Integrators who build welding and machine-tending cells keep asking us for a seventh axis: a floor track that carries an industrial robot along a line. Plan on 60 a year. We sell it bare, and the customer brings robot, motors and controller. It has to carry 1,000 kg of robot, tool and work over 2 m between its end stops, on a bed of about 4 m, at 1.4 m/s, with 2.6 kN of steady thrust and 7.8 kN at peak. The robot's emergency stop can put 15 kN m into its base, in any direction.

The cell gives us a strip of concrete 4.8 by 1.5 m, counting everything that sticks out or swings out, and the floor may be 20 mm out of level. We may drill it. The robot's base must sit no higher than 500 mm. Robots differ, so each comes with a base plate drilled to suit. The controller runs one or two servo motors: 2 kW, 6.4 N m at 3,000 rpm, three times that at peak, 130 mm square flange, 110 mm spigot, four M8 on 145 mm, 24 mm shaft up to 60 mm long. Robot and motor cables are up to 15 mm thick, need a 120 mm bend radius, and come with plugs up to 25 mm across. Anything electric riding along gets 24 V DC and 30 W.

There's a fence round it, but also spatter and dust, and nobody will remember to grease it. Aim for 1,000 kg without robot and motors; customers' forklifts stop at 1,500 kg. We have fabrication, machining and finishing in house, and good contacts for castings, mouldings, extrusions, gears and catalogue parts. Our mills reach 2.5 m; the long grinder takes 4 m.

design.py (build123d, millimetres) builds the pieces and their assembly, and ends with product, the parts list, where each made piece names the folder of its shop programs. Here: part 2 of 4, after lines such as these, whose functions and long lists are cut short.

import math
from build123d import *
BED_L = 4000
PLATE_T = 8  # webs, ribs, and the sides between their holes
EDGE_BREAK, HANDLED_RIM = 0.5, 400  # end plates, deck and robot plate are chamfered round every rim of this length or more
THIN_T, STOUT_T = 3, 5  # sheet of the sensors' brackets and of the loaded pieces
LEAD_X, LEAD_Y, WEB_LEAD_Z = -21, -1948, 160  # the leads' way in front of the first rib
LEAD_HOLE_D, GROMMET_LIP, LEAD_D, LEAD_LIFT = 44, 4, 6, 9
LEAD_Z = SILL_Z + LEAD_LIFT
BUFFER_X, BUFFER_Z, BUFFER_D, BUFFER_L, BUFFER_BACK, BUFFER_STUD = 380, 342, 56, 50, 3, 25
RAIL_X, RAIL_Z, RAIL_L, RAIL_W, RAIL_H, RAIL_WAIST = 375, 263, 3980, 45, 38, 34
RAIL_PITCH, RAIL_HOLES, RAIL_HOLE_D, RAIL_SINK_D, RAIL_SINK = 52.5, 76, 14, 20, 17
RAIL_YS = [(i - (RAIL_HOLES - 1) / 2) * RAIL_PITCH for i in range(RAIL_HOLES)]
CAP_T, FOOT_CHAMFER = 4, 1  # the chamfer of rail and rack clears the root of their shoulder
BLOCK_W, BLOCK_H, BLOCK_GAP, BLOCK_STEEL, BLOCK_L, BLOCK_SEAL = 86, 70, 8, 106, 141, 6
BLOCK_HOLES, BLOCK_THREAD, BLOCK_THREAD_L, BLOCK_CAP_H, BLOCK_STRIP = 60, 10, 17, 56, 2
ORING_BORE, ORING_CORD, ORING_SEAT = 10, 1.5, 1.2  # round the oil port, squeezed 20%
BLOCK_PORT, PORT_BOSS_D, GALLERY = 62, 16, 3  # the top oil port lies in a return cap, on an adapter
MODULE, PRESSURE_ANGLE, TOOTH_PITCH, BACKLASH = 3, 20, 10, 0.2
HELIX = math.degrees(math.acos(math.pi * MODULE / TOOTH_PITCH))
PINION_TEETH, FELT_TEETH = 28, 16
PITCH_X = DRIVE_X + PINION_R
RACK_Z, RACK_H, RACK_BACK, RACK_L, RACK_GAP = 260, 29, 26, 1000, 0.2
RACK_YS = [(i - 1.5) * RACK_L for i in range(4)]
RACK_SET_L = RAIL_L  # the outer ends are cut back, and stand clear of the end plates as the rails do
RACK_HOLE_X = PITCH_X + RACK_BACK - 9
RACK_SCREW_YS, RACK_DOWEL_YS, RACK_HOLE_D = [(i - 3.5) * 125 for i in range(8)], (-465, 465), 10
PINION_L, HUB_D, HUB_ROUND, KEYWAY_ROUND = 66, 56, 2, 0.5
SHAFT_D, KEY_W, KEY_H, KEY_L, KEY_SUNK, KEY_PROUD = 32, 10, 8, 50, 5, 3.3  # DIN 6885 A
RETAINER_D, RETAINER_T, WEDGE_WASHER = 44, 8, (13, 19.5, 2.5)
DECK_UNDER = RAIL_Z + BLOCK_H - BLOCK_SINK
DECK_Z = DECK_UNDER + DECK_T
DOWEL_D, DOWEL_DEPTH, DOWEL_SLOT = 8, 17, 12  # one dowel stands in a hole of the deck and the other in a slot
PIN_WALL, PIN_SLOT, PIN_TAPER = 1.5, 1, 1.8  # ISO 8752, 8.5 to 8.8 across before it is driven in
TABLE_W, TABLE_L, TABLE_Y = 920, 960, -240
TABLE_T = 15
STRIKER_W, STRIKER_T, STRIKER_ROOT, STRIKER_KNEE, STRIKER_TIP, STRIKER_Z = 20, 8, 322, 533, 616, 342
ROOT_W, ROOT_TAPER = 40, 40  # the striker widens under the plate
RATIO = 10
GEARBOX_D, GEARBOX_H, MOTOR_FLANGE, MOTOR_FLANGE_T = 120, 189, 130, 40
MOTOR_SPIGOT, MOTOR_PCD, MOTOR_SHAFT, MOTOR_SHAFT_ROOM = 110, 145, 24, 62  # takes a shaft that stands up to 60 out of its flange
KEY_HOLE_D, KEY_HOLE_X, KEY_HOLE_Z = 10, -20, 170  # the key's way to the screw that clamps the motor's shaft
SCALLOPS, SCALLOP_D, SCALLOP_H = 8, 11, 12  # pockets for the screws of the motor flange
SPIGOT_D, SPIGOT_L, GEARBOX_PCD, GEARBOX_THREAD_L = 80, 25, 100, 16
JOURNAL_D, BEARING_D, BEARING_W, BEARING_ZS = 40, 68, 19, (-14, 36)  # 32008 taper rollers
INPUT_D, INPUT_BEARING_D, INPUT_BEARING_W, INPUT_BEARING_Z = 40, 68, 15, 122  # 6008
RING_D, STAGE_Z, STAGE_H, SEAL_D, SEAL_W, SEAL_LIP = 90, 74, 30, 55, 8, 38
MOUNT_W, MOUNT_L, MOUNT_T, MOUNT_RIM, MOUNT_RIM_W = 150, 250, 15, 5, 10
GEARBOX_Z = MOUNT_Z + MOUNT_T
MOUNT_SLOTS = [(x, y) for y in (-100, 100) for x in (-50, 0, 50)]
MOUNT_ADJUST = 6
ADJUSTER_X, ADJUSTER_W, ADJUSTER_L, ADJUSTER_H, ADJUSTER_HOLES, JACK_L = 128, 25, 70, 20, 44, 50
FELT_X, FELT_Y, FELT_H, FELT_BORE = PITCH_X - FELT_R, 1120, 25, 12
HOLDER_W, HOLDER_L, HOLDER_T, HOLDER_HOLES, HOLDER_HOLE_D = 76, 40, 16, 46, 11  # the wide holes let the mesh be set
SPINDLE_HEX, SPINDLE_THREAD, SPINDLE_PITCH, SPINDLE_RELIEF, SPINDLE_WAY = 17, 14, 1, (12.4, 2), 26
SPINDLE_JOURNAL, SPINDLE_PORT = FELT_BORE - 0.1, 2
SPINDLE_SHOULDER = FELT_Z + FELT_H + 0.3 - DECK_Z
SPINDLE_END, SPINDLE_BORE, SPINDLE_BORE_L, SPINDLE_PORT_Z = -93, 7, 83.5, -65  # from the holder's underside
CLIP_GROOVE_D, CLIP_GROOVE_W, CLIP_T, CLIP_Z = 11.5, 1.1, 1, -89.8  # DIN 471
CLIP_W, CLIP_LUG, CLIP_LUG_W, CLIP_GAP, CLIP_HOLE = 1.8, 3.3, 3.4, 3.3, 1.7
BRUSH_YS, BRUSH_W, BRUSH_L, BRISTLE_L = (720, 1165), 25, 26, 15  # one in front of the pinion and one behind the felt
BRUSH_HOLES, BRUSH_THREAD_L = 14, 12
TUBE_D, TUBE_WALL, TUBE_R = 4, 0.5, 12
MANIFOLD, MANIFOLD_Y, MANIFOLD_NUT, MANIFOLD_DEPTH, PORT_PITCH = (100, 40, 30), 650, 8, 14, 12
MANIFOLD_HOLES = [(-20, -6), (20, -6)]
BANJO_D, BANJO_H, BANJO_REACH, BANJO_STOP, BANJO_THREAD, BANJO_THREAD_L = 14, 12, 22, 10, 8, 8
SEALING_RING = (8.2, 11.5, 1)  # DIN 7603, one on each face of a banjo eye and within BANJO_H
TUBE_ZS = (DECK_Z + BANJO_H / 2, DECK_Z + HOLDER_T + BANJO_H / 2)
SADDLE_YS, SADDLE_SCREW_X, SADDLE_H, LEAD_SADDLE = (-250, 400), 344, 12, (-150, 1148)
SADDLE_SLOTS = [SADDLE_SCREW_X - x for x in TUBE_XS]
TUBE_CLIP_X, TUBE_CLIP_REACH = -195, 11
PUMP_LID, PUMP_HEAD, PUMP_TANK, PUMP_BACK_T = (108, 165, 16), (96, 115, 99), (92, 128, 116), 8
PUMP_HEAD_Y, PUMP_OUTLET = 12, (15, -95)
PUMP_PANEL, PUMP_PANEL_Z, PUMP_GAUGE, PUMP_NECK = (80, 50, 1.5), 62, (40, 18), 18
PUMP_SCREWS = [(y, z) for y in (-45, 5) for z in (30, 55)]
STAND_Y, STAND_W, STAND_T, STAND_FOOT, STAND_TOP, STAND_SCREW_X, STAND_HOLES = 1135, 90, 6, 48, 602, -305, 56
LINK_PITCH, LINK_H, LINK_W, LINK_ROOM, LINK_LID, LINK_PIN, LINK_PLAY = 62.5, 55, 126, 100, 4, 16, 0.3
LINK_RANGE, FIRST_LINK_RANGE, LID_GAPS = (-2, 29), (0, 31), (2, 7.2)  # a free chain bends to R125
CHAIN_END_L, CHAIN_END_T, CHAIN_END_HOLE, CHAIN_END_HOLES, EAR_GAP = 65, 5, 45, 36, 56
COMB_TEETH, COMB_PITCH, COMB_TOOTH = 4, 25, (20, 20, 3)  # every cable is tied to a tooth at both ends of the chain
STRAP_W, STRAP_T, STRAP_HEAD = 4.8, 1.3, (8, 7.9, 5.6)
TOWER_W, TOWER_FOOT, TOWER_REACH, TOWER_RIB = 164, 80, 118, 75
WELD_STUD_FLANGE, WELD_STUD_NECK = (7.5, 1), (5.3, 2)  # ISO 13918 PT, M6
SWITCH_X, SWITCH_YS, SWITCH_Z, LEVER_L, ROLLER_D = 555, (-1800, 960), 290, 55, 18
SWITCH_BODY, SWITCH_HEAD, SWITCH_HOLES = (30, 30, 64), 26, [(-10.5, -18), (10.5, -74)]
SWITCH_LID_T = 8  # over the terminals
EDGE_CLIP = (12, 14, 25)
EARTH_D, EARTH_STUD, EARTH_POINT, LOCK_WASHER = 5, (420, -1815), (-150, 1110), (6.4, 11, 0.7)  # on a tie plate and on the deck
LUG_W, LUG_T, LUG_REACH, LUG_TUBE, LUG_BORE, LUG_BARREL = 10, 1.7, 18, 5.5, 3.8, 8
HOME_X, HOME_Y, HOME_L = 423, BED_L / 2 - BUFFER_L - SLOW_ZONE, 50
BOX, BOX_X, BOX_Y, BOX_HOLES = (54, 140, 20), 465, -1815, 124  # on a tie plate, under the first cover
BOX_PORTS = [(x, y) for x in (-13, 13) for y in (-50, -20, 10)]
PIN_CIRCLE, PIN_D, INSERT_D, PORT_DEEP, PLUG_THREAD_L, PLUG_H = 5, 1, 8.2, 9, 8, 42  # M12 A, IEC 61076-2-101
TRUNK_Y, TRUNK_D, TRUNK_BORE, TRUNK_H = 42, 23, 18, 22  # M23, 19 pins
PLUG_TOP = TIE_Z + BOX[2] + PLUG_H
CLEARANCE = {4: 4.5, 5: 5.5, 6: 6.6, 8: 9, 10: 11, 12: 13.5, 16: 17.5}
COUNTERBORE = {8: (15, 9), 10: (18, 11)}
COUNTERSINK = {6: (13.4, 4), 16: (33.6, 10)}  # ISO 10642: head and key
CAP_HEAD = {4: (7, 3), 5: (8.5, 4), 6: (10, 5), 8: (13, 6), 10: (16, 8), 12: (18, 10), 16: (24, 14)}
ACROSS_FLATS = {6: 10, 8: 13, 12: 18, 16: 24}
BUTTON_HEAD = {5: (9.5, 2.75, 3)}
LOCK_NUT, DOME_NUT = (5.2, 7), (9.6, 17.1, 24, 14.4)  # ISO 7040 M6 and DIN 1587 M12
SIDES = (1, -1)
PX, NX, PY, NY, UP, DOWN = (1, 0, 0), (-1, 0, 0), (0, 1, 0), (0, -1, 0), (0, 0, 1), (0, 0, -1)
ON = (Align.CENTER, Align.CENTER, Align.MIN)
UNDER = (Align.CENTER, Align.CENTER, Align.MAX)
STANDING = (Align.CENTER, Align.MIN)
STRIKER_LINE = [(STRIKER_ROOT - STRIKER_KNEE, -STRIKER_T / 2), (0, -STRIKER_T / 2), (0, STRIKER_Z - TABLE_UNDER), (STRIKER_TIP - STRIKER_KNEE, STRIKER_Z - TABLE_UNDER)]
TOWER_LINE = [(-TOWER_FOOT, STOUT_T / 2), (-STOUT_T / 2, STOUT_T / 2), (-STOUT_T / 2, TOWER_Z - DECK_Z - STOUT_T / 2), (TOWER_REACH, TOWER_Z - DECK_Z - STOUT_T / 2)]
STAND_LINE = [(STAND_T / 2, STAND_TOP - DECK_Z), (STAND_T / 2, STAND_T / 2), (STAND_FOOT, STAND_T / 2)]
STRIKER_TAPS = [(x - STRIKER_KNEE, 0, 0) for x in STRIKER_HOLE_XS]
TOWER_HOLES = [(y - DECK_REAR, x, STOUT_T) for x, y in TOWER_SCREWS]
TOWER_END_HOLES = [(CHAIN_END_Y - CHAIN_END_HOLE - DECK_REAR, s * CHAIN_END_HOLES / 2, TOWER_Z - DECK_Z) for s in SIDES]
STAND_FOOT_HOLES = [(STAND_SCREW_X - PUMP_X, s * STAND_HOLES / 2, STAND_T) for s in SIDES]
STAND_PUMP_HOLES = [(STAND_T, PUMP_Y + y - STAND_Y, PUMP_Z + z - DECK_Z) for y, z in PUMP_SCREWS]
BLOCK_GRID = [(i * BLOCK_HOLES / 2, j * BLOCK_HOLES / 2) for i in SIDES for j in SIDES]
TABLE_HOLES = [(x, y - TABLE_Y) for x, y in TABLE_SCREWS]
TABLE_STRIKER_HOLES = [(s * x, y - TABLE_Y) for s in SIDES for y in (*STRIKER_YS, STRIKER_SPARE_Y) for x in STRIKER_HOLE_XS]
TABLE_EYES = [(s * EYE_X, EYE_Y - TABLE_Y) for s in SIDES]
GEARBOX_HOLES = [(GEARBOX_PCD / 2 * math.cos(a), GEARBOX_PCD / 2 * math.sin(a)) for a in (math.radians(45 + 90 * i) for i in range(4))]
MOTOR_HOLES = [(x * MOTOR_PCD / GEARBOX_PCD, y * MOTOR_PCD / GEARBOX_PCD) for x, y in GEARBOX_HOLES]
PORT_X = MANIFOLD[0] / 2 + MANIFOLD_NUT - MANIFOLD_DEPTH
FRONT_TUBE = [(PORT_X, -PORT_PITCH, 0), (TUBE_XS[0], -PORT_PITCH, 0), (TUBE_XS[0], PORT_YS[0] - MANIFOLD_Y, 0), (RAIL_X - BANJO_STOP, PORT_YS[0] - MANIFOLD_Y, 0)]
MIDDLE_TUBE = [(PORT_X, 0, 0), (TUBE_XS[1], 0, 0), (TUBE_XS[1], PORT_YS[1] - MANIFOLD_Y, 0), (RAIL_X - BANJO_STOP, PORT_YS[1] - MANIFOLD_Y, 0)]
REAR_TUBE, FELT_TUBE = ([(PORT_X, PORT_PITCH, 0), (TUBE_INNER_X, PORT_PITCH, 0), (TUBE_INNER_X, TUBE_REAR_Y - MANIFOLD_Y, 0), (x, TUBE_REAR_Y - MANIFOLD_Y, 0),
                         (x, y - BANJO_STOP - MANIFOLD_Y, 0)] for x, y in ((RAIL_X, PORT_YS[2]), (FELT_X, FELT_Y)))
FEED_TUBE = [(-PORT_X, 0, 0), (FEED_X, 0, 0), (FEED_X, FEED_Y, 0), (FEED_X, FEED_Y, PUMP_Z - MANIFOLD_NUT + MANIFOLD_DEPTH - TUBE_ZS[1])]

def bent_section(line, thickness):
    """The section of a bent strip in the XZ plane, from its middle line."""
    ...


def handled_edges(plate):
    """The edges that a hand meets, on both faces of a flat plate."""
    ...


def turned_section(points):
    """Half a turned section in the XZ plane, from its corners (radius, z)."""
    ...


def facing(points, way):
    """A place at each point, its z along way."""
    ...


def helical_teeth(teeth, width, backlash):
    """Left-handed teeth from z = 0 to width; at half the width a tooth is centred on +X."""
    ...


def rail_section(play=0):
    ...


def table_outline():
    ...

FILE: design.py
def make_robot_plate():
    with BuildPart() as plate:
        extrude(table_outline(), amount=TABLE_T)
        chamfer(handled_edges(plate), EDGE_BREAK)
        with Locations(*((x, y, TABLE_T) for x, y in TABLE_HOLES)):
            CounterSinkHole(CLEARANCE[16] / 2, COUNTERSINK[16][0] / 2, counter_sink_angle=90)
        with Locations(*((x, y, TABLE_T) for x, y in TABLE_STRIKER_HOLES)):
            CounterBoreHole(CLEARANCE[8] / 2, COUNTERBORE[8][0] / 2, COUNTERBORE[8][1])
            CounterSinkHole(CLEARANCE[8] / 2, COUNTERBORE[8][0] / 2 + EDGE_BREAK, counter_sink_angle=90)
        with Locations(*TABLE_EYES):
            Hole(12 / 2)
    return plate.part


def striker_root():
    length = TABLE_W / 2 - STRIKER_ROOT
    with BuildSketch() as outline:
        Polygon((0, 0), (length, 0), (length, STRIKER_W / 2), (length - ROOT_TAPER, ROOT_W / 2), (0, ROOT_W / 2), align=None)
        mirror(about=Plane.XZ)
    return outline.sketch


def make_striker():
    with BuildPart() as striker:
        extrude(bent_section(STRIKER_LINE, STRIKER_T), amount=STRIKER_W / 2, both=True)
        extrude(Pos(STRIKER_ROOT - STRIKER_KNEE) * striker_root(), amount=STRIKER_T, dir=DOWN)
        with Locations(*STRIKER_TAPS):
            Hole(8 / 2, STRIKER_T)
    return striker.part


def mount_outline():
    with BuildSketch() as outline:
        RectangleRounded(MOUNT_W, MOUNT_L, 4)
    return outline.sketch


def make_gearbox_plate():
    with BuildPart() as plate:
        extrude(mount_outline(), amount=MOUNT_T + MOUNT_RIM)
        with Locations((0, 0, MOUNT_T)):
            Box(MOUNT_W - 2 * MOUNT_RIM_W, MOUNT_L, MOUNT_RIM, align=ON, mode=Mode.SUBTRACT)
        with Locations((0, 0, MOUNT_T)):  # H7 for the gearbox's spigot, with a lead-in
            CounterSinkHole(SPIGOT_D / 2, SPIGOT_D / 2 + 0.5, counter_sink_angle=90)
        with Locations(*facing([(x, y, 0) for x, y in GEARBOX_HOLES], DOWN)):
            CounterBoreHole(CLEARANCE[8] / 2, COUNTERBORE[8][0] / 2, COUNTERBORE[8][1])
        with BuildSketch():
            with Locations(*MOUNT_SLOTS):
                SlotCenterToCenter(MOUNT_ADJUST, CLEARANCE[10])
        extrude(amount=MOUNT_T, mode=Mode.SUBTRACT)
    return plate.part


def make_adjuster():
    with BuildPart() as block:
        Box(ADJUSTER_W, ADJUSTER_L, ADJUSTER_H, align=ON)
        with GridLocations(0, ADJUSTER_HOLES, 1, 2):
            Hole(CLEARANCE[8] / 2)
        with Locations(*facing([(0, 0, ADJUSTER_H / 2)], PX)):
            Hole(8 / 2)
    return block.part


def make_pinion_retainer():
    with BuildPart() as washer:
        Cylinder(RETAINER_D / 2, RETAINER_T, align=ON)
        chamfer(washer.faces().sort_by(Axis.Z)[-1].edges(), 1)
        Hole(CLEARANCE[12] / 2)
    return washer.part


def make_felt_holder():
    with BuildPart() as holder:
        Box(HOLDER_W, HOLDER_L, HOLDER_T, align=ON)
        Hole(SPINDLE_THREAD / 2)
        with GridLocations(HOLDER_HOLES, 0, 2, 1):
            Hole(HOLDER_HOLE_D / 2)
    return holder.part


def make_felt_spindle():
    """Turned from hexagon bar; oil comes down its bore and leaves by a cross hole inside the felt."""
    journal, thread, relief, relief_w = SPINDLE_JOURNAL / 2, SPINDLE_THREAD / 2, SPINDLE_RELIEF[0] / 2, SPINDLE_RELIEF[1]
    with BuildPart() as spindle:
        with BuildSketch():
            RegularPolygon(SPINDLE_HEX / 2, 6, major_radius=False)
        extrude(amount=SPINDLE_SHOULDER)
        revolve(turned_section([(0, 0), (relief, 0), (relief, relief_w), (thread, relief_w), (thread, HOLDER_T - 0.5), (thread - 0.5, HOLDER_T), (0, HOLDER_T)]), Axis.Z)
        revolve(turned_section([(0, SPINDLE_END), (journal - 0.5, SPINDLE_END), (journal, SPINDLE_END + 0.5), (journal, CLIP_Z), (CLIP_GROOVE_D / 2, CLIP_Z),
                                (CLIP_GROOVE_D / 2, CLIP_Z + CLIP_GROOVE_W), (journal, CLIP_Z + CLIP_GROOVE_W), (journal, SPINDLE_SHOULDER), (0, SPINDLE_SHOULDER)]), Axis.Z)
        with Locations((0, 0, HOLDER_T)):
            Hole(BANJO_THREAD / 2, BANJO_THREAD_L + 3)
            Hole(SPINDLE_BORE / 2, SPINDLE_BORE_L)
        with Locations(*facing([(0, 0, SPINDLE_PORT_Z)], PY)):
            Hole(SPINDLE_PORT / 2)
    return spindle.part


def make_chain_bracket():
    with BuildPart() as bracket:
        extrude(bent_section(TOWER_LINE, STOUT_T), amount=TOWER_W / 2, both=True)
        with Locations(*TOWER_HOLES):
            Hole(CLEARANCE[8] / 2, STOUT_T)
        with Locations(*TOWER_END_HOLES):
            Hole(CLEARANCE[6] / 2, STOUT_T)
    return bracket.part


def bracket_rib_outline():
    with BuildSketch() as outline:
        Polygon((8, 0), (TOWER_RIB, 0), (TOWER_RIB, 6), (6, TOWER_RIB), (0, TOWER_RIB), (0, 8), align=None)
    return outline.sketch


def make_bracket_rib():
    with BuildPart() as rib:
        extrude(bracket_rib_outline(), amount=STOUT_T)
    return rib.part


def make_pump_bracket():
    with BuildPart() as bracket:
        extrude(bent_section(STAND_LINE, STAND_T), amount=STAND_W / 2, both=True)
        with Locations(*STAND_FOOT_HOLES):
            Hole(CLEARANCE[8] / 2, STAND_T)
        with Locations(*facing(STAND_PUMP_HOLES, PX)):
            Hole(CLEARANCE[6] / 2, STAND_T)
    return bracket.part


def oil_tube(corners):
    with BuildPart() as tube:
        with BuildLine() as path:
            FilletPolyline(*corners, radius=TUBE_R)
        with BuildSketch(Plane(corners[0], z_dir=Vector(corners[1]) - Vector(corners[0]))):
            Circle(TUBE_D / 2)
            Circle(TUBE_D / 2 - TUBE_WALL, mode=Mode.SUBTRACT)
        sweep(path=path.wire())
    return tube.part


def make_front_tube():
    return oil_tube(FRONT_TUBE)


def make_middle_tube():
    return oil_tube(MIDDLE_TUBE)


def make_rear_tube():
    return oil_tube(REAR_TUBE)


def make_felt_tube():
    return oil_tube(FELT_TUBE)


def make_feed_tube():
    return oil_tube(FEED_TUBE)


# Bought units
def make_rail():
    with BuildPart() as rail:
        extrude(rail_section(), amount=RAIL_L / 2, both=True)
        with Locations(*((y, 0, RAIL_H) for y in RAIL_YS)):
            CounterBoreHole(RAIL_HOLE_D / 2, RAIL_SINK_D / 2, RAIL_SINK)
    return rail.part


def make_rail_cap():  # drawn as driven in; it is sold 0.15 over its hole
    with BuildPart() as cap:
        Cylinder(RAIL_SINK_D / 2 + 0.02, CAP_T, align=UNDER)
        chamfer(cap.faces().sort_by(Axis.Z)[0].edges(), 0.5)
    return cap.part


def make_guide_block():
    over, beside, waist = 50, 30, 21
    with BuildPart() as block:
        with Locations((0, 0, BLOCK_GAP)):
            Box(BLOCK_STEEL, BLOCK_W, BLOCK_H - BLOCK_GAP, align=ON)
            chamfer(block.edges().filter_by(Axis.X).group_by(Axis.Z)[-1], 0.5)
            Box(BLOCK_L, BLOCK_W - 2, BLOCK_CAP_H, align=ON)  # return caps
        with Locations((BLOCK_PORT, 0, BLOCK_H)):
            Cylinder(PORT_BOSS_D / 2, BLOCK_H - BLOCK_GAP - BLOCK_CAP_H, align=UNDER)
        extrude(rail_section(0.1), amount=BLOCK_L, both=True, mode=Mode.SUBTRACT)
        with Locations(*((x, y, BLOCK_H) for x, y in BLOCK_GRID)):
            Hole(BLOCK_THREAD / 2, BLOCK_THREAD_L)
        with Locations((BLOCK_PORT, 0, BLOCK_H)):
            CounterBoreHole(GALLERY / 2, ORING_BORE / 2 + ORING_CORD, ORING_SEAT, BLOCK_H - over)
        with BuildSketch(Plane.YZ.offset(BLOCK_PORT)):  # the gallery leads over the rail and down to the rollers on both flanks
            with BuildLine():
                FilletPolyline((-RAIL_WAIST / 2, waist), (-beside, waist), (-beside, over), (beside, over), (beside, waist), (RAIL_WAIST / 2, waist), radius=5)
            trace(line_width=GALLERY)
        extrude(amount=GALLERY / 2 + 0.5, both=True, mode=Mode.SUBTRACT)
    return block.part


def make_block_seal():
    """Two end wipers, joined by the strips that seal the block's underside."""
    with BuildPart() as seal:
        with BuildSketch(Plane.YZ):
            with Locations((0, BLOCK_GAP - BLOCK_STRIP)):
                RectangleRounded(BLOCK_W - 2, BLOCK_CAP_H + BLOCK_STRIP, 5, align=STANDING)
        extrude(amount=BLOCK_L / 2 + BLOCK_SEAL, both=True)
        with Locations((0, 0, BLOCK_GAP)):
            Box(BLOCK_L, BLOCK_W, BLOCK_H, align=ON, mode=Mode.SUBTRACT)
        extrude(rail_section(0.1), amount=BLOCK_L, both=True, mode=Mode.SUBTRACT)
    return seal.part


def make_rack():  # four matched lengths, butted, drawn as one bar
    """The pitch line lies on X and the right-handed teeth point to +Y."""
    slant = math.tan(math.radians(HELIX))
    lean = math.tan(math.radians(PRESSURE_ANGLE)) / math.cos(math.radians(HELIX))
    gap = [(s * (TOOTH_PITCH / 4 + y * lean), y) for s, y in ((-1, MODULE), (-1, -1.25 * MODULE), (1, -1.25 * MODULE), (1, MODULE))]
    last = BED_L // TOOTH_PITCH // 2 + 1
    teeth = [(i * TOOTH_PITCH + slant * RACK_H / 2 + x, y) for i in range(-last, last + 1) for x, y in gap]
    with BuildPart() as rack:
        with BuildSketch():
            Polygon((teeth[-1][0], -RACK_BACK), *reversed(teeth), (teeth[0][0], -RACK_BACK), align=None)
        extrude(amount=RACK_H * math.hypot(1, slant), dir=Vector(-slant, 0, 1).normalized())
        Box(RACK_SET_L, 2 * RACK_H, 3 * RACK_H, mode=Mode.INTERSECT)
        chamfer(rack.edges().group_by(Axis.Y)[0].sort_by(Axis.Z)[0], FOOT_CHAMFER)
        with Locations(*((y + dy, PITCH_X - RACK_HOLE_X, RACK_H) for y in RACK_YS for dy in RACK_SCREW_YS)):
            CounterBoreHole(RACK_HOLE_D / 2, COUNTERBORE[8][0] / 2, COUNTERBORE[8][1], RACK_H)
        with Locations(*((y + dy, PITCH_X - RACK_HOLE_X, RACK_H) for y in RACK_YS for dy in RACK_DOWEL_YS)):
            Hole(DOWEL_D / 2, RACK_H)
        with Locations(*((y + RACK_L / 2, 0, RACK_H) for y in RACK_YS[:-1])):  # the butt joints
            Box(2 * RACK_GAP, 2 * RACK_H, 1, mode=Mode.SUBTRACT)
    return rack.part

def make_pinion():
    with BuildPart() as pinion:
        add(helical_teeth(PINION_TEETH, RACK_H, BACKLASH))
        with BuildSketch(Plane.XZ):
            with Locations((0, RACK_H)):
                Rectangle(HUB_D / 2, PINION_L - RACK_H, align=(Align.MIN, Align.MIN))
                Rectangle(HUB_D / 2 + HUB_ROUND, HUB_ROUND, align=(Align.MIN, Align.MIN))
            with Locations((HUB_D / 2 + HUB_ROUND, RACK_H + HUB_ROUND)):
                Circle(HUB_ROUND, mode=Mode.SUBTRACT)
        revolve(axis=Axis.Z)
        chamfer(pinion.faces().sort_by(Axis.Z)[-1].edges(), 1)
        with Locations((0, 0, PINION_L)):
            CounterSinkHole(SHAFT_D / 2, SHAFT_D / 2 + 1, counter_sink_angle=90)
        with BuildSketch():
            RectangleRounded(SHAFT_D / 2 + KEY_PROUD, KEY_W, KEYWAY_ROUND, align=(Align.MIN, Align.CENTER))
        extrude(amount=PINION_L, mode=Mode.SUBTRACT)
    return pinion.part


def make_gearbox_housing():
    top, body, flange_z = GEARBOX_H, GEARBOX_D / 2, GEARBOX_H - MOTOR_FLANGE_T
    lower, upper, race = BEARING_ZS[0], BEARING_ZS[1], BEARING_D / 2
    with BuildPart() as housing:
        with BuildSketch(Plane.XY.offset(flange_z)) as flange:
            Rectangle(MOTOR_FLANGE, MOTOR_FLANGE)
            chamfer(flange.vertices(), 11)
        extrude(amount=MOTOR_FLANGE_T)
        chamfer(housing.faces().sort_by(Axis.Z)[-1].edges(), 1.5)
        seams = [p for z in (30, 112) for p in ((body, z - 1), (body - 1, z), (body, z + 1))]
        revolve(turned_section([(0, -SPIGOT_L), (SPIGOT_D / 2 - 1, -SPIGOT_L), (SPIGOT_D / 2 - 0.01, 1 - SPIGOT_L), (SPIGOT_D / 2 - 0.01, 0), (body, 0),
                                *seams, (body, flange_z), (0, flange_z)]), Axis.Z)
        revolve(turned_section([(0, -SPIGOT_L), (SEAL_D / 2, -SPIGOT_L), (SEAL_D / 2, lower), (race, lower), (race, lower + BEARING_W), (race - 4, lower + BEARING_W),
                                (race - 4, upper), (race, upper), (race, STAGE_Z - 14), (RING_D / 2, STAGE_Z - 14), (RING_D / 2, INPUT_BEARING_Z - 6),
                                (INPUT_BEARING_D / 2 - 3, INPUT_BEARING_Z - 6), (INPUT_BEARING_D / 2 - 3, INPUT_BEARING_Z), (INPUT_BEARING_D / 2, INPUT_BEARING_Z),
                                (INPUT_BEARING_D / 2, flange_z - 6), (40, flange_z - 6), (40, top - 7), (MOTOR_SPIGOT / 2, top - 7), (MOTOR_SPIGOT / 2, top), (0, top)]),
                Axis.Z, mode=Mode.SUBTRACT)
        with Locations(*facing([(x, y, 0) for x, y in GEARBOX_HOLES], DOWN), *((x, y, top) for x, y in MOTOR_HOLES)):
            Hole(8 / 2, GEARBOX_THREAD_L)
        with Locations(*facing([(KEY_HOLE_X, MOTOR_FLANGE / 2, KEY_HOLE_Z)], PY)):
            Hole(KEY_HOLE_D / 2, MOTOR_FLANGE / 3)
        with Locations((0, 0, flange_z)):
            with PolarLocations(body - 4, SCALLOPS, 180 / SCALLOPS):
                Cylinder(SCALLOP_D / 2, SCALLOP_H, align=UNDER, mode=Mode.SUBTRACT)
                Cylinder(CAP_HEAD[4][0] / 2, 4, align=UNDER)
                with Locations((0, 0, -4)):
                    Cylinder(CAP_HEAD[4][1] / 2, 2, align=ON, mode=Mode.SUBTRACT)
    return housing.part


def make_gearbox_plug():
    with BuildPart() as plug:
        Cylinder(KEY_HOLE_D / 2 + 1.5, 1.5, align=ON)
        chamfer(plug.faces().sort_by(Axis.Z)[-1].edges(), 0.8)
        Cylinder(KEY_HOLE_D / 2, 6, align=UNDER)
    return plug.part


SHAFT_END = RACK_Z + 1 - GEARBOX_Z
SHAFT_SHOULDER = RACK_Z + PINION_L - GEARBOX_Z
SUN_D = RING_D / (RATIO - 1)


def make_gearbox_output():
    """Output shaft and carrier, with the three planets drawn at their pitch circles."""
    shaft, journal = SHAFT_D / 2 + 0.005, JOURNAL_D / 2 - 0.02  # k6 in the pinion's H6
    with BuildPart() as output:
        revolve(turned_section([(0, SHAFT_END), (shaft - 1, SHAFT_END), (shaft, SHAFT_END + 1), (shaft, SHAFT_SHOULDER), (journal, SHAFT_SHOULDER),
                                (journal, BEARING_ZS[1] + BEARING_W + 0.1), (journal + 4, BEARING_ZS[1] + BEARING_W + 0.1), (journal + 4, STAGE_Z - 12),
                                (RING_D / 2 - 4, STAGE_Z - 12), (RING_D / 2 - 4, STAGE_Z), (0, STAGE_Z)]), Axis.Z)
        with Locations((0, 0, STAGE_Z)):
            with PolarLocations((RING_D + SUN_D) / 4, 3):
                Cylinder((RING_D - SUN_D) / 4 - 0.2, STAGE_H, align=ON)
        with Locations(*facing([(0, 0, SHAFT_END)], DOWN)):
            Hole(12 / 2, 28)
        with BuildSketch(Plane.YZ.offset(SHAFT_D / 2 - KEY_SUNK)):
            with Locations((0, (SHAFT_END + SHAFT_SHOULDER) / 2)):
                SlotOverall(KEY_L, KEY_W, rotation=90)
        extrude(amount=KEY_H, mode=Mode.SUBTRACT)
    return output.part


def make_gearbox_input():
    """The sun at its pitch circle, and the slit hub that clamps the motor's shaft."""
    hub_z, top, journal = INPUT_BEARING_Z + INPUT_BEARING_W + 0.1, GEARBOX_H - 10, INPUT_D / 2 - 0.02
    with BuildPart() as shaft:
        revolve(turned_section([(0, STAGE_Z + 1), (SUN_D / 2, STAGE_Z + 1), (SUN_D / 2, STAGE_Z + STAGE_H + 2), (journal, STAGE_Z + STAGE_H + 2), (journal, hub_z),
                                (journal + 4, hub_z), (journal + 4, top - 18), (28, top - 18), (28, top), (0, top)]), Axis.Z)
        with Locations((0, 0, top)):
            Hole(MOTOR_SHAFT / 2, MOTOR_SHAFT_ROOM - GEARBOX_H + top)
            Box(30, 2, 18, align=(Align.MIN, Align.CENTER, Align.MAX), mode=Mode.SUBTRACT)
    return shaft.part


def make_ring(bore, outside, width):
    """A bearing or a lip seal, drawn as its envelope with the gap between its rings."""
    middle = (bore + outside) / 4
    with BuildPart() as ring:
        Cylinder(outside / 2, width, align=ON)
        Hole(bore / 2)
        for z in (0, width - 1):
            revolve(turned_section([(middle - 2, z), (middle + 2, z), (middle + 2, z + 1), (middle - 2, z + 1)]), Axis.Z, mode=Mode.SUBTRACT)
    return ring.part


def make_key():
    with BuildPart() as key:
        with BuildSketch():
            SlotOverall(KEY_L, KEY_W)
        extrude(amount=KEY_H)
        chamfer(key.faces().sort_by(Axis.Z)[0].edges() + key.faces().sort_by(Axis.Z)[-1].edges(), 0.5)
    return key.part


def make_felt_pinion():
    with BuildPart() as felt:
        add(helical_teeth(FELT_TEETH, FELT_H, 2 * BACKLASH))
        Hole(FELT_BORE / 2)
    return felt.part


def make_rack_brush():
    """Its top is z = 0, and the bristles point along +X to the teeth."""
    with BuildPart() as brush:
        Box(BRUSH_W, BRUSH_L, DECK_UNDER - RACK_Z, align=UNDER)
        with Locations((BRUSH_W / 2, 0, RACK_Z - DECK_UNDER)):
            Box(BRISTLE_L, BRUSH_L - 4, RACK_H, align=(Align.MIN, Align.CENTER, Align.MIN))
        with GridLocations(0, BRUSH_HOLES, 1, 2):
            Hole(5 / 2, BRUSH_THREAD_L)
    return brush.part


def make_circlip():
    inner, across = CLIP_GROOVE_D / 2, (CLIP_GAP + CLIP_LUG_W) / 2
    with BuildPart() as clip:
        with BuildSketch() as flat:
            with Locations((0, 0.2 * CLIP_W)):
                Circle(inner + 0.8 * CLIP_W)
            with Locations((-across, -0.6 * inner), (across, -0.6 * inner)):
                Rectangle(CLIP_LUG_W, inner + CLIP_LUG, align=(Align.CENTER, Align.MAX))
            Circle(inner + CLIP_LUG, mode=Mode.INTERSECT)
            Circle(inner, mode=Mode.SUBTRACT)
            Rectangle(CLIP_GAP, inner + 2 * CLIP_LUG, align=(Align.CENTER, Align.MAX), mode=Mode.SUBTRACT)
            fillet(flat.vertices(), 0.15 * CLIP_W)
            with Locations(*((s * across, -math.sqrt((inner + CLIP_LUG - CLIP_HOLE) ** 2 - across ** 2)) for s in SIDES)):
                Circle(CLIP_HOLE / 2, mode=Mode.SUBTRACT)
        extrude(amount=CLIP_T)
    return clip.part


def make_buffer():
    with BuildPart() as buffer:
        with Locations((0, 0, BUFFER_BACK)):
            Cylinder(BUFFER_D / 2, BUFFER_L - BUFFER_BACK, align=ON)
        fillet(buffer.faces().sort_by(Axis.Z)[-1].edges(), 12)
    return buffer.part


def make_buffer_stud():
    with BuildPart() as stud:
        Cylinder(BUFFER_D / 2, BUFFER_BACK, align=ON)
        Cylinder(12 / 2, BUFFER_STUD, align=UNDER)
        chamfer(stud.faces().sort_by(Axis.Z)[0].edges(), 1)
    return stud.part


def make_manifold():
    low, high = (z - DECK_Z for z in TUBE_ZS)
    ports = [(s, y, z) for s in SIDES for y, z in ((-PORT_PITCH, low), (0, low), (PORT_PITCH, low), (PORT_PITCH, high))] + [(-1, 0, high)]
    gallery = PORT_X - 5
    with BuildPart() as manifold:
        Box(*MANIFOLD, align=ON)
        chamfer(manifold.edges().filter_by(Axis.X).group_by(Axis.Z)[-1], 2)
        with BuildSketch(*(Plane((s * MANIFOLD[0] / 2, y, z), x_dir=PY, z_dir=(s, 0, 0)) for s, y, z in ports)):  # compression nuts
            RegularPolygon(8 / 2, 6, major_radius=False)
        extrude(amount=MANIFOLD_NUT)
        with Locations(*(facing([(s * (PORT_X + MANIFOLD_DEPTH), y, z)], (s, 0, 0))[0] for s, y, z in ports)):
            Hole(TUBE_D / 2, MANIFOLD_DEPTH)
            Hole(2.5 / 2, MANIFOLD_DEPTH + 5)
        with Locations(*((s * gallery, 0, (low + high) / 2) for s in SIDES)):  # oil galleries
            Box(3, 2 * PORT_PITCH + 4, high - low + 4, mode=Mode.SUBTRACT)
        with Locations((0, PORT_PITCH, (low + high) / 2)):
            Cylinder(3 / 2, 2 * gallery, rotation=(0, 90, 0), mode=Mode.SUBTRACT)
        with Locations(*MANIFOLD_HOLES):
            Hole(CLEARANCE[5] / 2)
    return manifold.part


def make_banjo():
    """The tube enters along +X."""
    with BuildPart() as banjo:
        with Locations((0, 0, BANJO_H / 2)):
            Cylinder(BANJO_D / 2, BANJO_H - 2 * SEALING_RING[2])
        with BuildSketch(Plane.YZ):
            with Locations((0, BANJO_H / 2)):
                RegularPolygon(8 / 2, 6, major_radius=False)
        extrude(amount=-BANJO_REACH)
        Hole(BANJO_THREAD / 2 + 0.05)
        with Locations((0, 0, BANJO_H / 2)):
            Cylinder(5.2, 4, mode=Mode.SUBTRACT)
        with Locations(*facing([(-BANJO_REACH, 0, BANJO_H / 2)], NX)):
            Hole(TUBE_D / 2, BANJO_REACH - BANJO_STOP)
            Hole(2.5 / 2, BANJO_REACH)
    return banjo.part


def make_banjo_bolt():
    length = BANJO_H + BANJO_THREAD_L
    with BuildPart() as bolt:
        with BuildSketch():
            RegularPolygon(12 / 2, 6, major_radius=False)
        extrude(amount=5)
        Cylinder(BANJO_THREAD / 2, length, align=UNDER)
        with Locations(*facing([(0, 0, -length)], DOWN)):
            Hole(4 / 2, length - 3)
        with Locations(*facing([(0, 0, -BANJO_H / 2)], PX)):
            Hole(2.5 / 2)
    return bolt.part


def make_saddle(d):
    with BuildPart() as saddle:
        with Locations((-9, 0, 0)):
            Box(30, 12, SADDLE_H, align=ON)
        with BuildSketch(Plane.XZ):
            with Locations(*((-x, 0) for x in SADDLE_SLOTS)):
                SlotCenterToCenter(BANJO_H, d, rotation=90)
        extrude(amount=6, both=True, mode=Mode.SUBTRACT)
        Hole(CLEARANCE[5] / 2)
    return saddle.part


def make_tube_clip():
    """It is pushed onto the tube along -Y."""
    with BuildPart() as clip:
        with Locations((0, -TUBE_CLIP_REACH / 2, 0)):
            Box(10, 2 * TUBE_CLIP_REACH, SADDLE_H, align=ON)
        chamfer(clip.edges().filter_by(Axis.X).group_by(Axis.Z)[-1].sort_by(Axis.Y)[0], 2)
        with BuildSketch(Plane.YZ):
            with Locations((-1.5 * TUBE_CLIP_REACH, BANJO_H / 2)):
                SlotCenterToCenter(TUBE_CLIP_REACH, TUBE_D)
        extrude(amount=5, both=True, mode=Mode.SUBTRACT)
        Hole(CLEARANCE[5] / 2)
    return clip.part


PUMP_HEAD_X = -PUMP_BACK_T - PUMP_HEAD[0] / 2


def make_pump_head():
    """Lid, motor housing, filler cap and outlet; the mounting face is x = 0."""
    head_x, head_y, lid_t = PUMP_HEAD_X, PUMP_HEAD_Y, PUMP_LID[2]
    with BuildPart() as head:
        with BuildSketch(Plane.XY.offset(lid_t)):
            with Locations((head_x, head_y)):
                RectangleRounded(PUMP_HEAD[0], PUMP_HEAD[1], 6)
        extrude(amount=PUMP_HEAD[2])
        fillet(head.faces().sort_by(Axis.Z)[-1].edges(), 4)
        with BuildSketch():
            with Locations((-PUMP_LID[0] / 2, -2)):
                RectangleRounded(PUMP_LID[0], PUMP_LID[1], 10)
            with Locations((PUMP_OUTLET[0] - 14, PUMP_OUTLET[1] + 2)):
                RectangleRounded(44, 20, 4)
            with Locations((-14, PUMP_OUTLET[1] + 14)):
                Rectangle(14, 20)
        extrude(amount=lid_t)
        with Locations((head_x - 12, -65, lid_t)):
            Cylinder(16, 10, align=ON)
            with Locations((0, 0, 10)):  # the cap's grip
                Box(28, 4, 6, align=ON)
        with Locations((-PUMP_BACK_T - PUMP_HEAD[0], head_y, PUMP_PANEL_Z)):
            Box(2 * PUMP_PANEL[2], *PUMP_PANEL[:2], mode=Mode.SUBTRACT)
        with BuildSketch():
            with Locations(PUMP_OUTLET):
                RegularPolygon(8 / 2, 6, major_radius=False)
        extrude(amount=-MANIFOLD_NUT)
        with Locations(*facing([(*PUMP_OUTLET, -MANIFOLD_NUT)], DOWN)):
            Hole(TUBE_D / 2, MANIFOLD_DEPTH)
    return head.part


def make_pump_panel():
    """The timer's display and its four keys."""
    with BuildPart() as panel:
        Box(*PUMP_PANEL, align=UNDER)
        with Locations((0, 9, 0)):
            Box(56, 18, 0.6, align=UNDER, mode=Mode.SUBTRACT)
        with Locations((0, -13, 0)):
            with GridLocations(17, 0, 4, 1):
                Cylinder(5, 0.8, align=ON)
    return panel.part


def make_pump_gauge():
    d, height = PUMP_GAUGE
    with BuildPart() as gauge:
        Cylinder(d / 2, height, align=ON)
        fillet(gauge.faces().sort_by(Axis.Z)[-1].edges(), 1.5)
        with Locations((0, 0, height)):
            Hole(d / 2 - 3, 1.5)
    return gauge.part


def make_pump_back():
    with BuildPart() as back:
        with BuildSketch(Plane.YZ):
            with Locations((2, PUMP_LID[2])):
                RectangleRounded(124, PUMP_HEAD[2] - 3, 5, align=STANDING)
        extrude(amount=-PUMP_BACK_T)
        with Locations(*facing([(0, y, z) for y, z in PUMP_SCREWS], PX)):
            Hole(6 / 2)
    return back.part


def make_pump_grommet():
    with BuildPart() as grommet:
        Cylinder(9, 7, align=ON)
        fillet(grommet.faces().sort_by(Axis.Z)[-1].edges(), 3)
        Hole(LEAD_D / 2)
    return grommet.part


def make_pump_reservoir():
    """Its neck has a ring of ribs under a rim, which is screwed to the lid."""
    (width, length, depth), middle, rim = PUMP_TANK, (PUMP_HEAD_X + 2, -4), 4
    with BuildPart() as tank:
        with BuildSketch():
            with Locations(middle):
                RectangleRounded(width + 2 * rim, length + 2 * rim, 6)
        extrude(amount=-rim)
        with Locations((*middle, 0)):
            with GridLocations(20, 0, 4, 1):
                Box(2.5, length + 2 * rim, PUMP_NECK, align=UNDER)
            with GridLocations(0, 24, 1, 5):
                Box(width + 2 * rim, 2.5, PUMP_NECK, align=UNDER)
        for wall, mode in ((0, Mode.ADD), (3, Mode.SUBTRACT)):
            with BuildSketch() as section:
                with Locations(middle):
                    Rectangle(width - 2 * wall, length - 2 * wall)
                chamfer(section.vertices(), 11 - wall / 2)
            extrude(amount=wall - depth, taper=1, mode=mode)
        chamfer(tank.faces().sort_by(Axis.Z)[0].edges(), 2)
        with Locations((*middle, -rim)):
            with GridLocations(width - 3, length - 3, 2, 2):
                Cylinder(3, 2.5, align=UNDER)
    return tank.part


def cheek_outline(eye_y, free_y):
    """One leaf of a chain's side plate: round about its own pin, and cut back round the neighbour's."""
    way = math.copysign(1, free_y - eye_y)
    with BuildSketch(Plane.YZ) as outline:
        with Locations((eye_y, 0)):
            Circle(LINK_H / 2)
        with Locations(((eye_y + free_y - 13 * way) / 2, 0)):
            Rectangle(abs(free_y - eye_y) - 13, LINK_H)
        with Locations((free_y, 0)):
            Circle(LINK_H / 2 + LINK_PLAY, mode=Mode.SUBTRACT)
    return outline.sketch


LEAF_X = (LINK_ROOM + LINK_W) / 4  # between the inner and the outer leaf


def make_chain_link():
    """Pins at the origin, eyes a pitch along +Y; the chain bends toward +Z."""
    half, lid_w = LINK_H / 2, LINK_ROOM - 2 * LINK_PLAY
    with BuildPart() as link:
        extrude(Pos(LINK_ROOM / 2) * cheek_outline(0, LINK_PITCH), amount=LEAF_X - LINK_ROOM / 2 - LINK_PLAY, dir=PX)
        extrude(Pos(LEAF_X) * cheek_outline(LINK_PITCH, 0), amount=LINK_W / 2 - LEAF_X, dir=PX)
        with Locations((LEAF_X, LINK_PITCH / 2, 0)):
            Box(6, LINK_PITCH - LINK_H - 4 * LINK_PLAY, LINK_H)
        with Locations(*facing([(LINK_ROOM / 2, 0, 0)], PX)):
            Cylinder(LINK_PIN / 2, (LINK_W - LINK_ROOM) / 2 - 1, align=ON)
        with Locations(*facing([(LEAF_X, LINK_PITCH, 0)], PX)):
            Hole(LINK_PIN / 2 + 0.2)
        mirror(about=Plane.YZ)
        for z, gap in zip((LINK_LID / 2 - half, half - LINK_LID / 2), LID_GAPS):  # outer and inner lid
            with Locations((0, LINK_PITCH / 2, z)):
                Box(lid_w, LINK_PITCH - 2 * gap, LINK_LID)
                Box(LINK_ROOM + 2, 20, LINK_LID)
        with BuildSketch(Plane.YZ):  # the tongue that shuts the outer gap in the bend
            with Locations((LINK_PITCH, 0)):
                Circle(half - LINK_LID - LINK_PLAY)
                Circle(half - LINK_LID - 3, mode=Mode.SUBTRACT)
            Polygon((LINK_PITCH, 0), (LINK_PITCH - 10, -half), (LINK_PITCH + 16, -half), align=None, mode=Mode.INTERSECT)
            with Locations((LINK_PITCH - 6, LINK_LID + 1 - half)):
                Rectangle(6, 4)
        extrude(amount=lid_w / 2, both=True)
        with BuildSketch(Plane.XY.offset(-half)):  # moulded oval rings
            with Locations((0, LINK_PITCH / 2)):
                with GridLocations(23, 0, 4, 1):
                    SlotOverall(21, 12)
                    SlotOverall(14, 5, mode=Mode.SUBTRACT)
        extrude(amount=1, mode=Mode.SUBTRACT)
    return link.part


def comb_outline(way):
    """The teeth at the end of a fitting's plate, toward -Y (-1) or +Y (1); a head keeps the tie on each."""
    width, length, _ = COMB_TOOTH
    with BuildSketch() as outline:
        for y, w, h in ((length / 2, width, length), (length - 1.5, width + 2 * STRAP_T, 3)):
            with Locations((0, way * (CHAIN_END_L + y))):
                with GridLocations(COMB_PITCH, 0, COMB_TEETH, 1):
                    Rectangle(w, h)
    return outline.sketch


def make_chain_fixed_end():
    with BuildPart() as end:
        with BuildSketch(Plane.YZ.offset(LEAF_X)):
            Circle(LINK_H / 2)
            Rectangle(CHAIN_END_L, LINK_H, align=(Align.MAX, Align.CENTER))
            Circle(LINK_PIN / 2 + 0.2, mode=Mode.SUBTRACT)
        extrude(amount=LINK_W / 2 - LEAF_X)
        mirror(about=Plane.YZ)
        with Locations((0, -CHAIN_END_L, -LINK_H / 2)):
            Box(LINK_W, CHAIN_END_L - LINK_H / 2 - 1, CHAIN_END_T, align=(Align.CENTER, Align.MIN, Align.MIN))
        extrude(Pos(0, 0, CHAIN_END_T - LINK_H / 2) * comb_outline(-1), amount=COMB_TOOTH[2], dir=DOWN)
        with Locations(*((s * CHAIN_END_HOLES / 2, -CHAIN_END_HOLE, CHAIN_END_T - LINK_H / 2) for s in SIDES)):
            CounterSinkHole(CLEARANCE[6] / 2, COUNTERSINK[6][0] / 2, CHAIN_END_T, 90)
    return end.part


def make_chain_moving_end():
    with BuildPart() as end:
        with BuildSketch(Plane.YZ.offset(LINK_ROOM / 2)):
            Circle(LINK_H / 2)
            Rectangle(CHAIN_END_L, LINK_H, align=(Align.MIN, Align.CENTER))
        extrude(amount=LEAF_X - LINK_ROOM / 2 - LINK_PLAY)
        with Locations(*facing([(LINK_ROOM / 2, 0, 0)], PX)):
            Cylinder(LINK_PIN / 2, (LINK_W - LINK_ROOM) / 2 - 1, align=ON)
        with Locations((EAR_GAP / 2, CHAIN_END_L, -LINK_H / 2)):  # ears, for mounting it the other way up
            Box((LINK_W - EAR_GAP) / 2, CHAIN_END_L - LINK_H / 2 - 1, LINK_LID, align=(Align.MIN, Align.MAX, Align.MIN))
        with Locations(((EAR_GAP + LINK_ROOM) / 4, CHAIN_END_HOLE, LINK_LID - LINK_H / 2)):
            Hole(CLEARANCE[6] / 2, LINK_LID)
        with Locations((LEAF_X, CHAIN_END_HOLE, 0)):  # a window in each cheek
            Box(LINK_W - LINK_ROOM, 16, 30, mode=Mode.SUBTRACT)
        mirror(about=Plane.YZ)
        with Locations((0, CHAIN_END_L, LINK_H / 2)):
            Box(LINK_ROOM + 2, CHAIN_END_L - LINK_H / 2 - 1, CHAIN_END_T, align=(Align.CENTER, Align.MAX, Align.MAX))
        extrude(Pos(0, 0, LINK_H / 2 - CHAIN_END_T) * comb_outline(1), amount=COMB_TOOTH[2], dir=UP)
        with Locations(*facing([(s * CHAIN_END_HOLES / 2, CHAIN_END_HOLE, LINK_H / 2 - CHAIN_END_T) for s in SIDES], DOWN)):
            CounterSinkHole(CLEARANCE[6] / 2, COUNTERSINK[6][0] / 2, CHAIN_END_T, 90)
    return end.part


def make_cable_tie():
    """Drawn tight round a tooth, whose top is z = 0, and the three leads that lie on it."""
    width, _, thickness = COMB_TOOTH
    with BuildPart() as tie:
        with BuildSketch(Plane.XZ):
            with Locations((0, (LEAD_D - thickness) / 2)):
                RectangleRounded(width + 2 * STRAP_T, LEAD_D + thickness + 2 * STRAP_T, STRAP_T)
                Rectangle(width, LEAD_D + thickness, mode=Mode.SUBTRACT)
        extrude(amount=STRAP_W / 2, both=True)
        with Locations((0, 0, LEAD_D)):
            Box(*STRAP_HEAD, align=ON)
    return tie.part


def make_switch_body():
    """The mounting face is x = 0; two screws hold the lid over the terminals."""
    depth, width, height = SWITCH_BODY
    middle = -(SWITCH_HEAD + height) / 2 - 1
    with BuildPart() as body:
        with Locations((depth / 2, 0, middle)):
            Box(depth, width, height)
        fillet(body.edges().filter_by(Axis.X), 2)
        chamfer(body.faces().sort_by(Axis.X)[-1].edges(), 1)
        with BuildSketch(Plane.YZ.offset(depth - SWITCH_LID_T)):  # the lid's seam
            with Locations((0, middle)):
                Rectangle(width + 2, height + 2)
                RectangleRounded(width - 1.2, height - 1.2, 1.4, mode=Mode.SUBTRACT)
        extrude(amount=0.8, mode=Mode.SUBTRACT)
        with Locations(*facing([(depth, 0, middle + s * 24) for s in SIDES], PX)):
            Cylinder(2.75, 1.5, align=ON)
            with Locations((0, 0, 1.5)):
                Box(6, 0.8, 1.6, mode=Mode.SUBTRACT)
        with Locations((depth / 2, 0, middle - height / 2)):  # cable gland
            Cylinder(7, 12, align=UNDER)
        with Locations(*facing([(depth, y, z) for y, z in SWITCH_HOLES], PX)):
            Hole(CLEARANCE[4] / 2)
    return body.part


def make_switch_head():
    """The lever turns about X."""
    middle = SWITCH_BODY[0] / 2
    with BuildPart() as head:
        with Locations((middle, 0, -1)):
            Box(SWITCH_HEAD, SWITCH_HEAD - 2, SWITCH_HEAD)
        fillet(head.edges().filter_by(Axis.Z), 2.5)
        with Locations((middle, 0, SWITCH_HEAD / 2 - 1)):
            with GridLocations(SWITCH_HEAD - 7, SWITCH_HEAD - 9, 2, 2):
                Cylinder(2.2, 1.5, align=ON)
        with Locations(*facing([(middle, 0, 0)], PX)):
            Cylinder(7, 21, align=ON)
        with Locations(*facing([(SWITCH_BODY[0] + 6, 0, 0)], PX)):
            Hole(7.1 / 2, 20)
    return head.part


def make_switch_lever():
    face = SWITCH_BODY[0] + 6.2
    with BuildPart() as lever:
        with Locations(*facing([(face, 0, 0)], PX)):
            Cylinder(7 / 2, 20, align=UNDER)
            Cylinder(8, 10, align=ON)
        with BuildSketch(Plane.YZ.offset(face + 5)):
            with Locations((0, LEVER_L / 2)):
                SlotCenterToCenter(LEVER_L, 11, rotation=90)
        extrude(amount=3)
        with Locations(*facing([(face + 8, 0, LEVER_L)], PX)):
            Cylinder(ROLLER_D / 2, 9, align=ON)
    return lever.part


def make_home_sensor():
    with BuildPart() as sensor:
        Cylinder(12 / 2, HOME_L, align=ON)
        chamfer(sensor.edges().filter_by(GeomType.CIRCLE), 0.6)
    return sensor.part


def make_distribution_box():
    """Potted: six M12 ports with female contacts, and the M23 trunk, whose pins take the supply."""
    top = BOX[2]
    with BuildPart() as box:
        Box(*BOX, align=ON)
        fillet(box.edges().filter_by(Axis.Z), 8)
        chamfer(box.faces().sort_by(Axis.Z)[-1].edges(), 1.5)
        with Locations(*((x, y, top) for x, y in BOX_PORTS)):
            Hole(12 / 2, PORT_DEEP)
            Cylinder(INSERT_D / 2, PORT_DEEP, align=UNDER)
            with Locations((0, INSERT_D / 2)):  # keyway of the A coding
                Box(1.6, 1.6, PORT_DEEP, align=UNDER, mode=Mode.SUBTRACT)
            with PolarLocations(PIN_CIRCLE / 2, 4, 45):
                Hole(PIN_D / 2 + 0.02, PORT_DEEP)
        with Locations((0, TRUNK_Y, top)):
            Cylinder(TRUNK_D / 2, TRUNK_H, align=ON)
            Cylinder(TRUNK_BORE / 2, TRUNK_H, align=ON, mode=Mode.SUBTRACT)
            for radius, count in ((0, 1), (3.2, 6), (6.4, 12)):
                with PolarLocations(radius, count):
                    Cylinder(PIN_D / 2, TRUNK_H - 6, align=ON)
        with GridLocations(0, BOX_HOLES, 1, 2):
            Hole(CLEARANCE[5] / 2)
    return box.part


def make_lead_plug():
    """Its coupling screw turns on the body; the two are drawn as one"""
    with BuildPart() as plug:
        revolve(turned_section([(0, 0), (INSERT_D / 2 + 0.1, 0), (INSERT_D / 2 + 0.1, -PLUG_THREAD_L), (5.6, -PLUG_THREAD_L), (6, 0.4 - PLUG_THREAD_L), (6, 0), (7.5, 0), (7.5, 12),
                                (6.5, 13), (6.5, 28), (4.5, PLUG_H), (0, PLUG_H)]), Axis.Z)
        with Locations((0, INSERT_D / 2)):
            Box(1.4, 1.4, PLUG_THREAD_L, align=UNDER)
        with PolarLocations(PIN_CIRCLE / 2, 4, 45):
            Cylinder(PIN_D / 2, PLUG_THREAD_L - 1, align=UNDER)
    return plug.part


def make_gland():
    with BuildPart() as gland:
        with BuildSketch():
            RegularPolygon(15 / 2, 6, major_radius=False)
        extrude(amount=3.5)
        revolve(turned_section([(0, -8), (6, -8), (6, 5.5), (8.4, 5.5), (8.4, 16), (6, 22), (0, 22)]), Axis.Z)
        Hole(6.5 / 2)
    return gland.part


def make_grommet(plate):
    groove = LEAD_HOLE_D / 2
    bore, rim = groove - GROMMET_LIP, groove + GROMMET_LIP
    with BuildPart() as grommet:
        revolve(turned_section([(bore, -3), (rim, -3), (rim, 0), (groove, 0), (groove, plate), (rim, plate), (rim, plate + 3), (bore, plate + 3)]), Axis.Z)
        fillet(grommet.edges().filter_by(GeomType.CIRCLE).group_by(SortBy.RADIUS)[0], 2)
    return grommet.part


def make_edge_clip():
    """It grips the sill of a rib's window, at z = 0, and holds a lead that runs along Y."""
    with BuildPart() as clip:
        with Locations((0, 0, LEAD_LIFT + LEAD_D)):
            Box(*EDGE_CLIP, align=UNDER)
        fillet(clip.edges().filter_by(Axis.Y).group_by(Axis.Z)[-1], 5)
        Box(EDGE_CLIP[0], PLATE_T, EDGE_CLIP[2], align=UNDER, mode=Mode.SUBTRACT)
        with Locations(*facing([(0, 0, LEAD_LIFT)], PY)):
            Hole(LEAD_D / 2)
    return clip.part


def make_earth_lug():
    """The palm lies on z = 0, and the wire leaves along +X."""
    barrel = Plane.YZ.offset(LUG_REACH - LUG_BARREL)
    with BuildPart() as lug:
        with BuildSketch():
            Circle(LUG_W / 2)
            Rectangle(LUG_W / 2 + 0.2, LUG_W, align=(Align.MIN, Align.CENTER))
            Circle(LOCK_WASHER[0] / 2, mode=Mode.SUBTRACT)
        extrude(amount=LUG_T)
        with BuildSketch(Plane.YZ.offset(LUG_W / 2)):
            RectangleRounded(LUG_W, LUG_T, 0.2 * LUG_T, align=STANDING)
        with BuildSketch(barrel):
            RectangleRounded(LUG_TUBE, LUG_TUBE, LUG_TUBE / 2 - 0.02, align=STANDING)
        loft()
        with BuildSketch(barrel):
            with Locations((0, LUG_TUBE / 2)):
                Circle(LUG_TUBE / 2)
                Circle(LUG_BORE / 2, mode=Mode.SUBTRACT)
        extrude(amount=LUG_BARREL)
    return lug.part


# Standard parts
def hexagon(across_flats):
    with BuildSketch() as outline:
        RegularPolygon(across_flats / 2, 6, major_radius=False)
    return outline.sketch


def make_cap_screw(d, length):
    head, key = CAP_HEAD[d]
    with BuildPart() as screw:
        revolve(turned_section([(0, -length), (d / 2 - 0.5, -length), (d / 2, 0.5 - length), (d / 2, 0), (head / 2, 0), (head / 2, 0.9 * d), (head / 2 - 0.1 * d, d), (0, d)]), Axis.Z)
        extrude(Pos(0, 0, d) * hexagon(key), amount=-0.55 * d, mode=Mode.SUBTRACT)
    return screw.part


def make_button_screw(d, length):
    head, height, key = BUTTON_HEAD[d]
    with BuildPart() as screw:
        with BuildSketch(Plane.XZ):
            with BuildLine():
                Polyline((0.6 * key, height), (0, height), (0, -length), (d / 2 - 0.5, -length), (d / 2, 0.5 - length), (d / 2, 0), (head / 2, 0), (head / 2, 0.4))
                RadiusArc((head / 2, 0.4), (0.6 * key, height), -0.55 * head)
            make_face()
        revolve(axis=Axis.Z)
        extrude(Pos(0, 0, height) * hexagon(key), amount=-0.4 * d, mode=Mode.SUBTRACT)
    return screw.part


def make_countersunk_screw(d, length):
    head, key = COUNTERSINK[d]
    with BuildPart() as screw:
        revolve(turned_section([(0, -length), (0.4 * d, -length), (d / 2, 0.1 * d - length), (d / 2, (d - head) / 2), (head / 2, 0), (0, 0)]), Axis.Z)
        extrude(hexagon(key), amount=-0.4 * d, mode=Mode.SUBTRACT)
    return screw.part


def make_hexagon_screw(d, length, head):
    with BuildPart() as screw:
        Cylinder(d / 2, length, align=UNDER)
        chamfer(screw.faces().sort_by(Axis.Z)[0].edges(), 0.6)
        extrude(hexagon(ACROSS_FLATS[d]), amount=head)
    return screw.part


def make_nut(d, height):
    r = ACROSS_FLATS[d] / 2
    with BuildPart() as nut:
        extrude(hexagon(2 * r), amount=height)
        revolve(turned_section([(d / 2, 0), (r, 0), (1.2 * r, 0.12 * r), (1.2 * r, height - 0.12 * r), (r, height), (d / 2, height)]), Axis.Z, mode=Mode.INTERSECT)
    return nut.part


def make_lock_nut():
    (body, height), r = LOCK_NUT, ACROSS_FLATS[6] / 2
    with BuildPart() as nut:
        add(make_nut(6, body))
        revolve(turned_section([(6 / 2, body), (0.94 * r, body), (0.8 * r, height), (6 / 2, height)]), Axis.Z)
    return nut.part


def make_dome_nut():
    body, dome, height, depth = DOME_NUT
    with BuildPart() as nut:
        add(make_nut(12, body))
        with BuildSketch(Plane.XZ):
            with BuildLine():
                Polyline((0, height), (0, depth), (12 / 2, depth), (12 / 2, body), (dome / 2, body), (dome / 2, height - dome / 2))
                RadiusArc((dome / 2, height - dome / 2), (0, height), -dome / 2)
            make_face()
        revolve(axis=Axis.Z)
    return nut.part


def make_washer(bore, outside, thickness):
    with BuildPart() as washer:
        Cylinder(outside / 2, thickness, align=ON)
        Hole(bore / 2)
    return washer.part


def make_oring():
    with BuildPart() as ring:
        Torus((ORING_BORE + ORING_CORD) / 2, ORING_CORD / 2)
    return ring.part


def make_spring_pin(length):
    """Drawn as driven in, its slot toward -Y, in the line of the thrust."""
    with BuildPart() as pin:
        Cylinder(DOWEL_D / 2, length, align=ON)
        chamfer(pin.edges().filter_by(GeomType.CIRCLE), PIN_TAPER, PIN_WALL / 2)
        Hole(DOWEL_D / 2 - PIN_WALL)
        Box(PIN_SLOT, DOWEL_D, length, align=(Align.CENTER, Align.MAX, Align.MIN), mode=Mode.SUBTRACT)
    return pin.part


def make_dowel(length):
    with BuildPart() as dowel:
        Cylinder(DOWEL_D / 2, length, align=ON)
        chamfer(dowel.edges().filter_by(GeomType.CIRCLE), 0.8)
    return dowel.part


def make_stud(d, length):
    with BuildPart() as stud:
        Cylinder(d / 2, length, align=UNDER)
        chamfer(stud.edges().filter_by(GeomType.CIRCLE), 0.6)
    return stud.part


def make_weld_stud(d, length):
    (flange, flange_h), (neck, neck_h) = WELD_STUD_FLANGE, WELD_STUD_NECK
    with BuildPart() as stud:
        Cylinder(flange / 2, flange_h, align=ON)
        Cylinder(neck / 2, neck_h, align=ON)
        with Locations((0, 0, neck_h)):
            Cylinder(d / 2, length - neck_h, align=ON)
        chamfer(stud.faces().sort_by(Axis.Z)[-1].edges(), 0.6)
    return stud.part


# Placing and naming copies
COUNTS = {}


def at(origin, z=UP, x=PX):
    return Location(Plane(origin, x_dir=x, z_dir=z))


def outward(side, x, y, z):
    """Upright on this side of the bed, with its own X pointing outward."""
    return at((side * x, y, z), x=(side, 0, 0))


def level(points, z, way=UP):
    return facing([(x, y, z) for x, y in points], way)


def copies(name, piece, places):
    COUNTS[name] = len(places)
    return [place * piece for place in places]


def every(*names):
    return [f"{name}-{i + 1}" for name in names for i in range(COUNTS[name])]


def half(name, side):
    """The first half of a piece's copies for side 1, the second for side -1."""
    names = every(name)
    return names[:len(names) // 2] if side > 0 else names[len(names) // 2:]


def put(names, way, travel):
    return {"put": names, "from": way, "travel": travel}


def thread(male, d, pitch, start, end):
    return {"male": male, "d": d, "pitch": pitch, "from": start, "to": end}


def made(folder, finish, material="mild steel S235", **more):
    return {"folder": folder, "material": material, "finish": finish, **more}


def bought(name, material, finish, grams, **more):
    return {"bought": name, "material": material, "finish": finish, "grams": grams, **more}


def run(body, corners, radius):
    """A cable's points on one body: straight from corner to corner, round in each."""
    corners = [Vector(c) for c in corners]
    ways = [(b - a).normalized() for a, b in zip(corners, corners[1:])]
    points = [(corners[0], ways[0])]
    for corner, before, after in zip(corners[1:], ways, ways[1:]):
        back = radius * math.tan(math.radians(before.get_angle(after)) / 2)
        points += [(corner - before * back, before), (corner + after * back, after)]
    return [[body, tuple(p), tuple(w)] for p, w in points + [(corners[-1], ways[-1])]]

def from_port(port):
    """A lead's first corners: up from its plug and over the first rib; those from further back go higher and further."""
    (x, y), row = BOX_PORTS[port], port % 3
    z = PLUG_TOP + 22 + 12 * row
    return [(BOX_X + x, BOX_Y + y, PLUG_TOP), (BOX_X + x, BOX_Y + y, z), (BOX_X + x, LEAD_Y + 8 - 12 * row, z)]


def along_sills(port, lane):
    """From its plug down behind the first rib, to its lane on the sills of the ribs' windows."""
    corners = from_port(port)
    x, y, _ = corners[-1]
    return [*corners, (x, y, WEB_LEAD_Z - 10), (lane, y, LEAD_Z)]
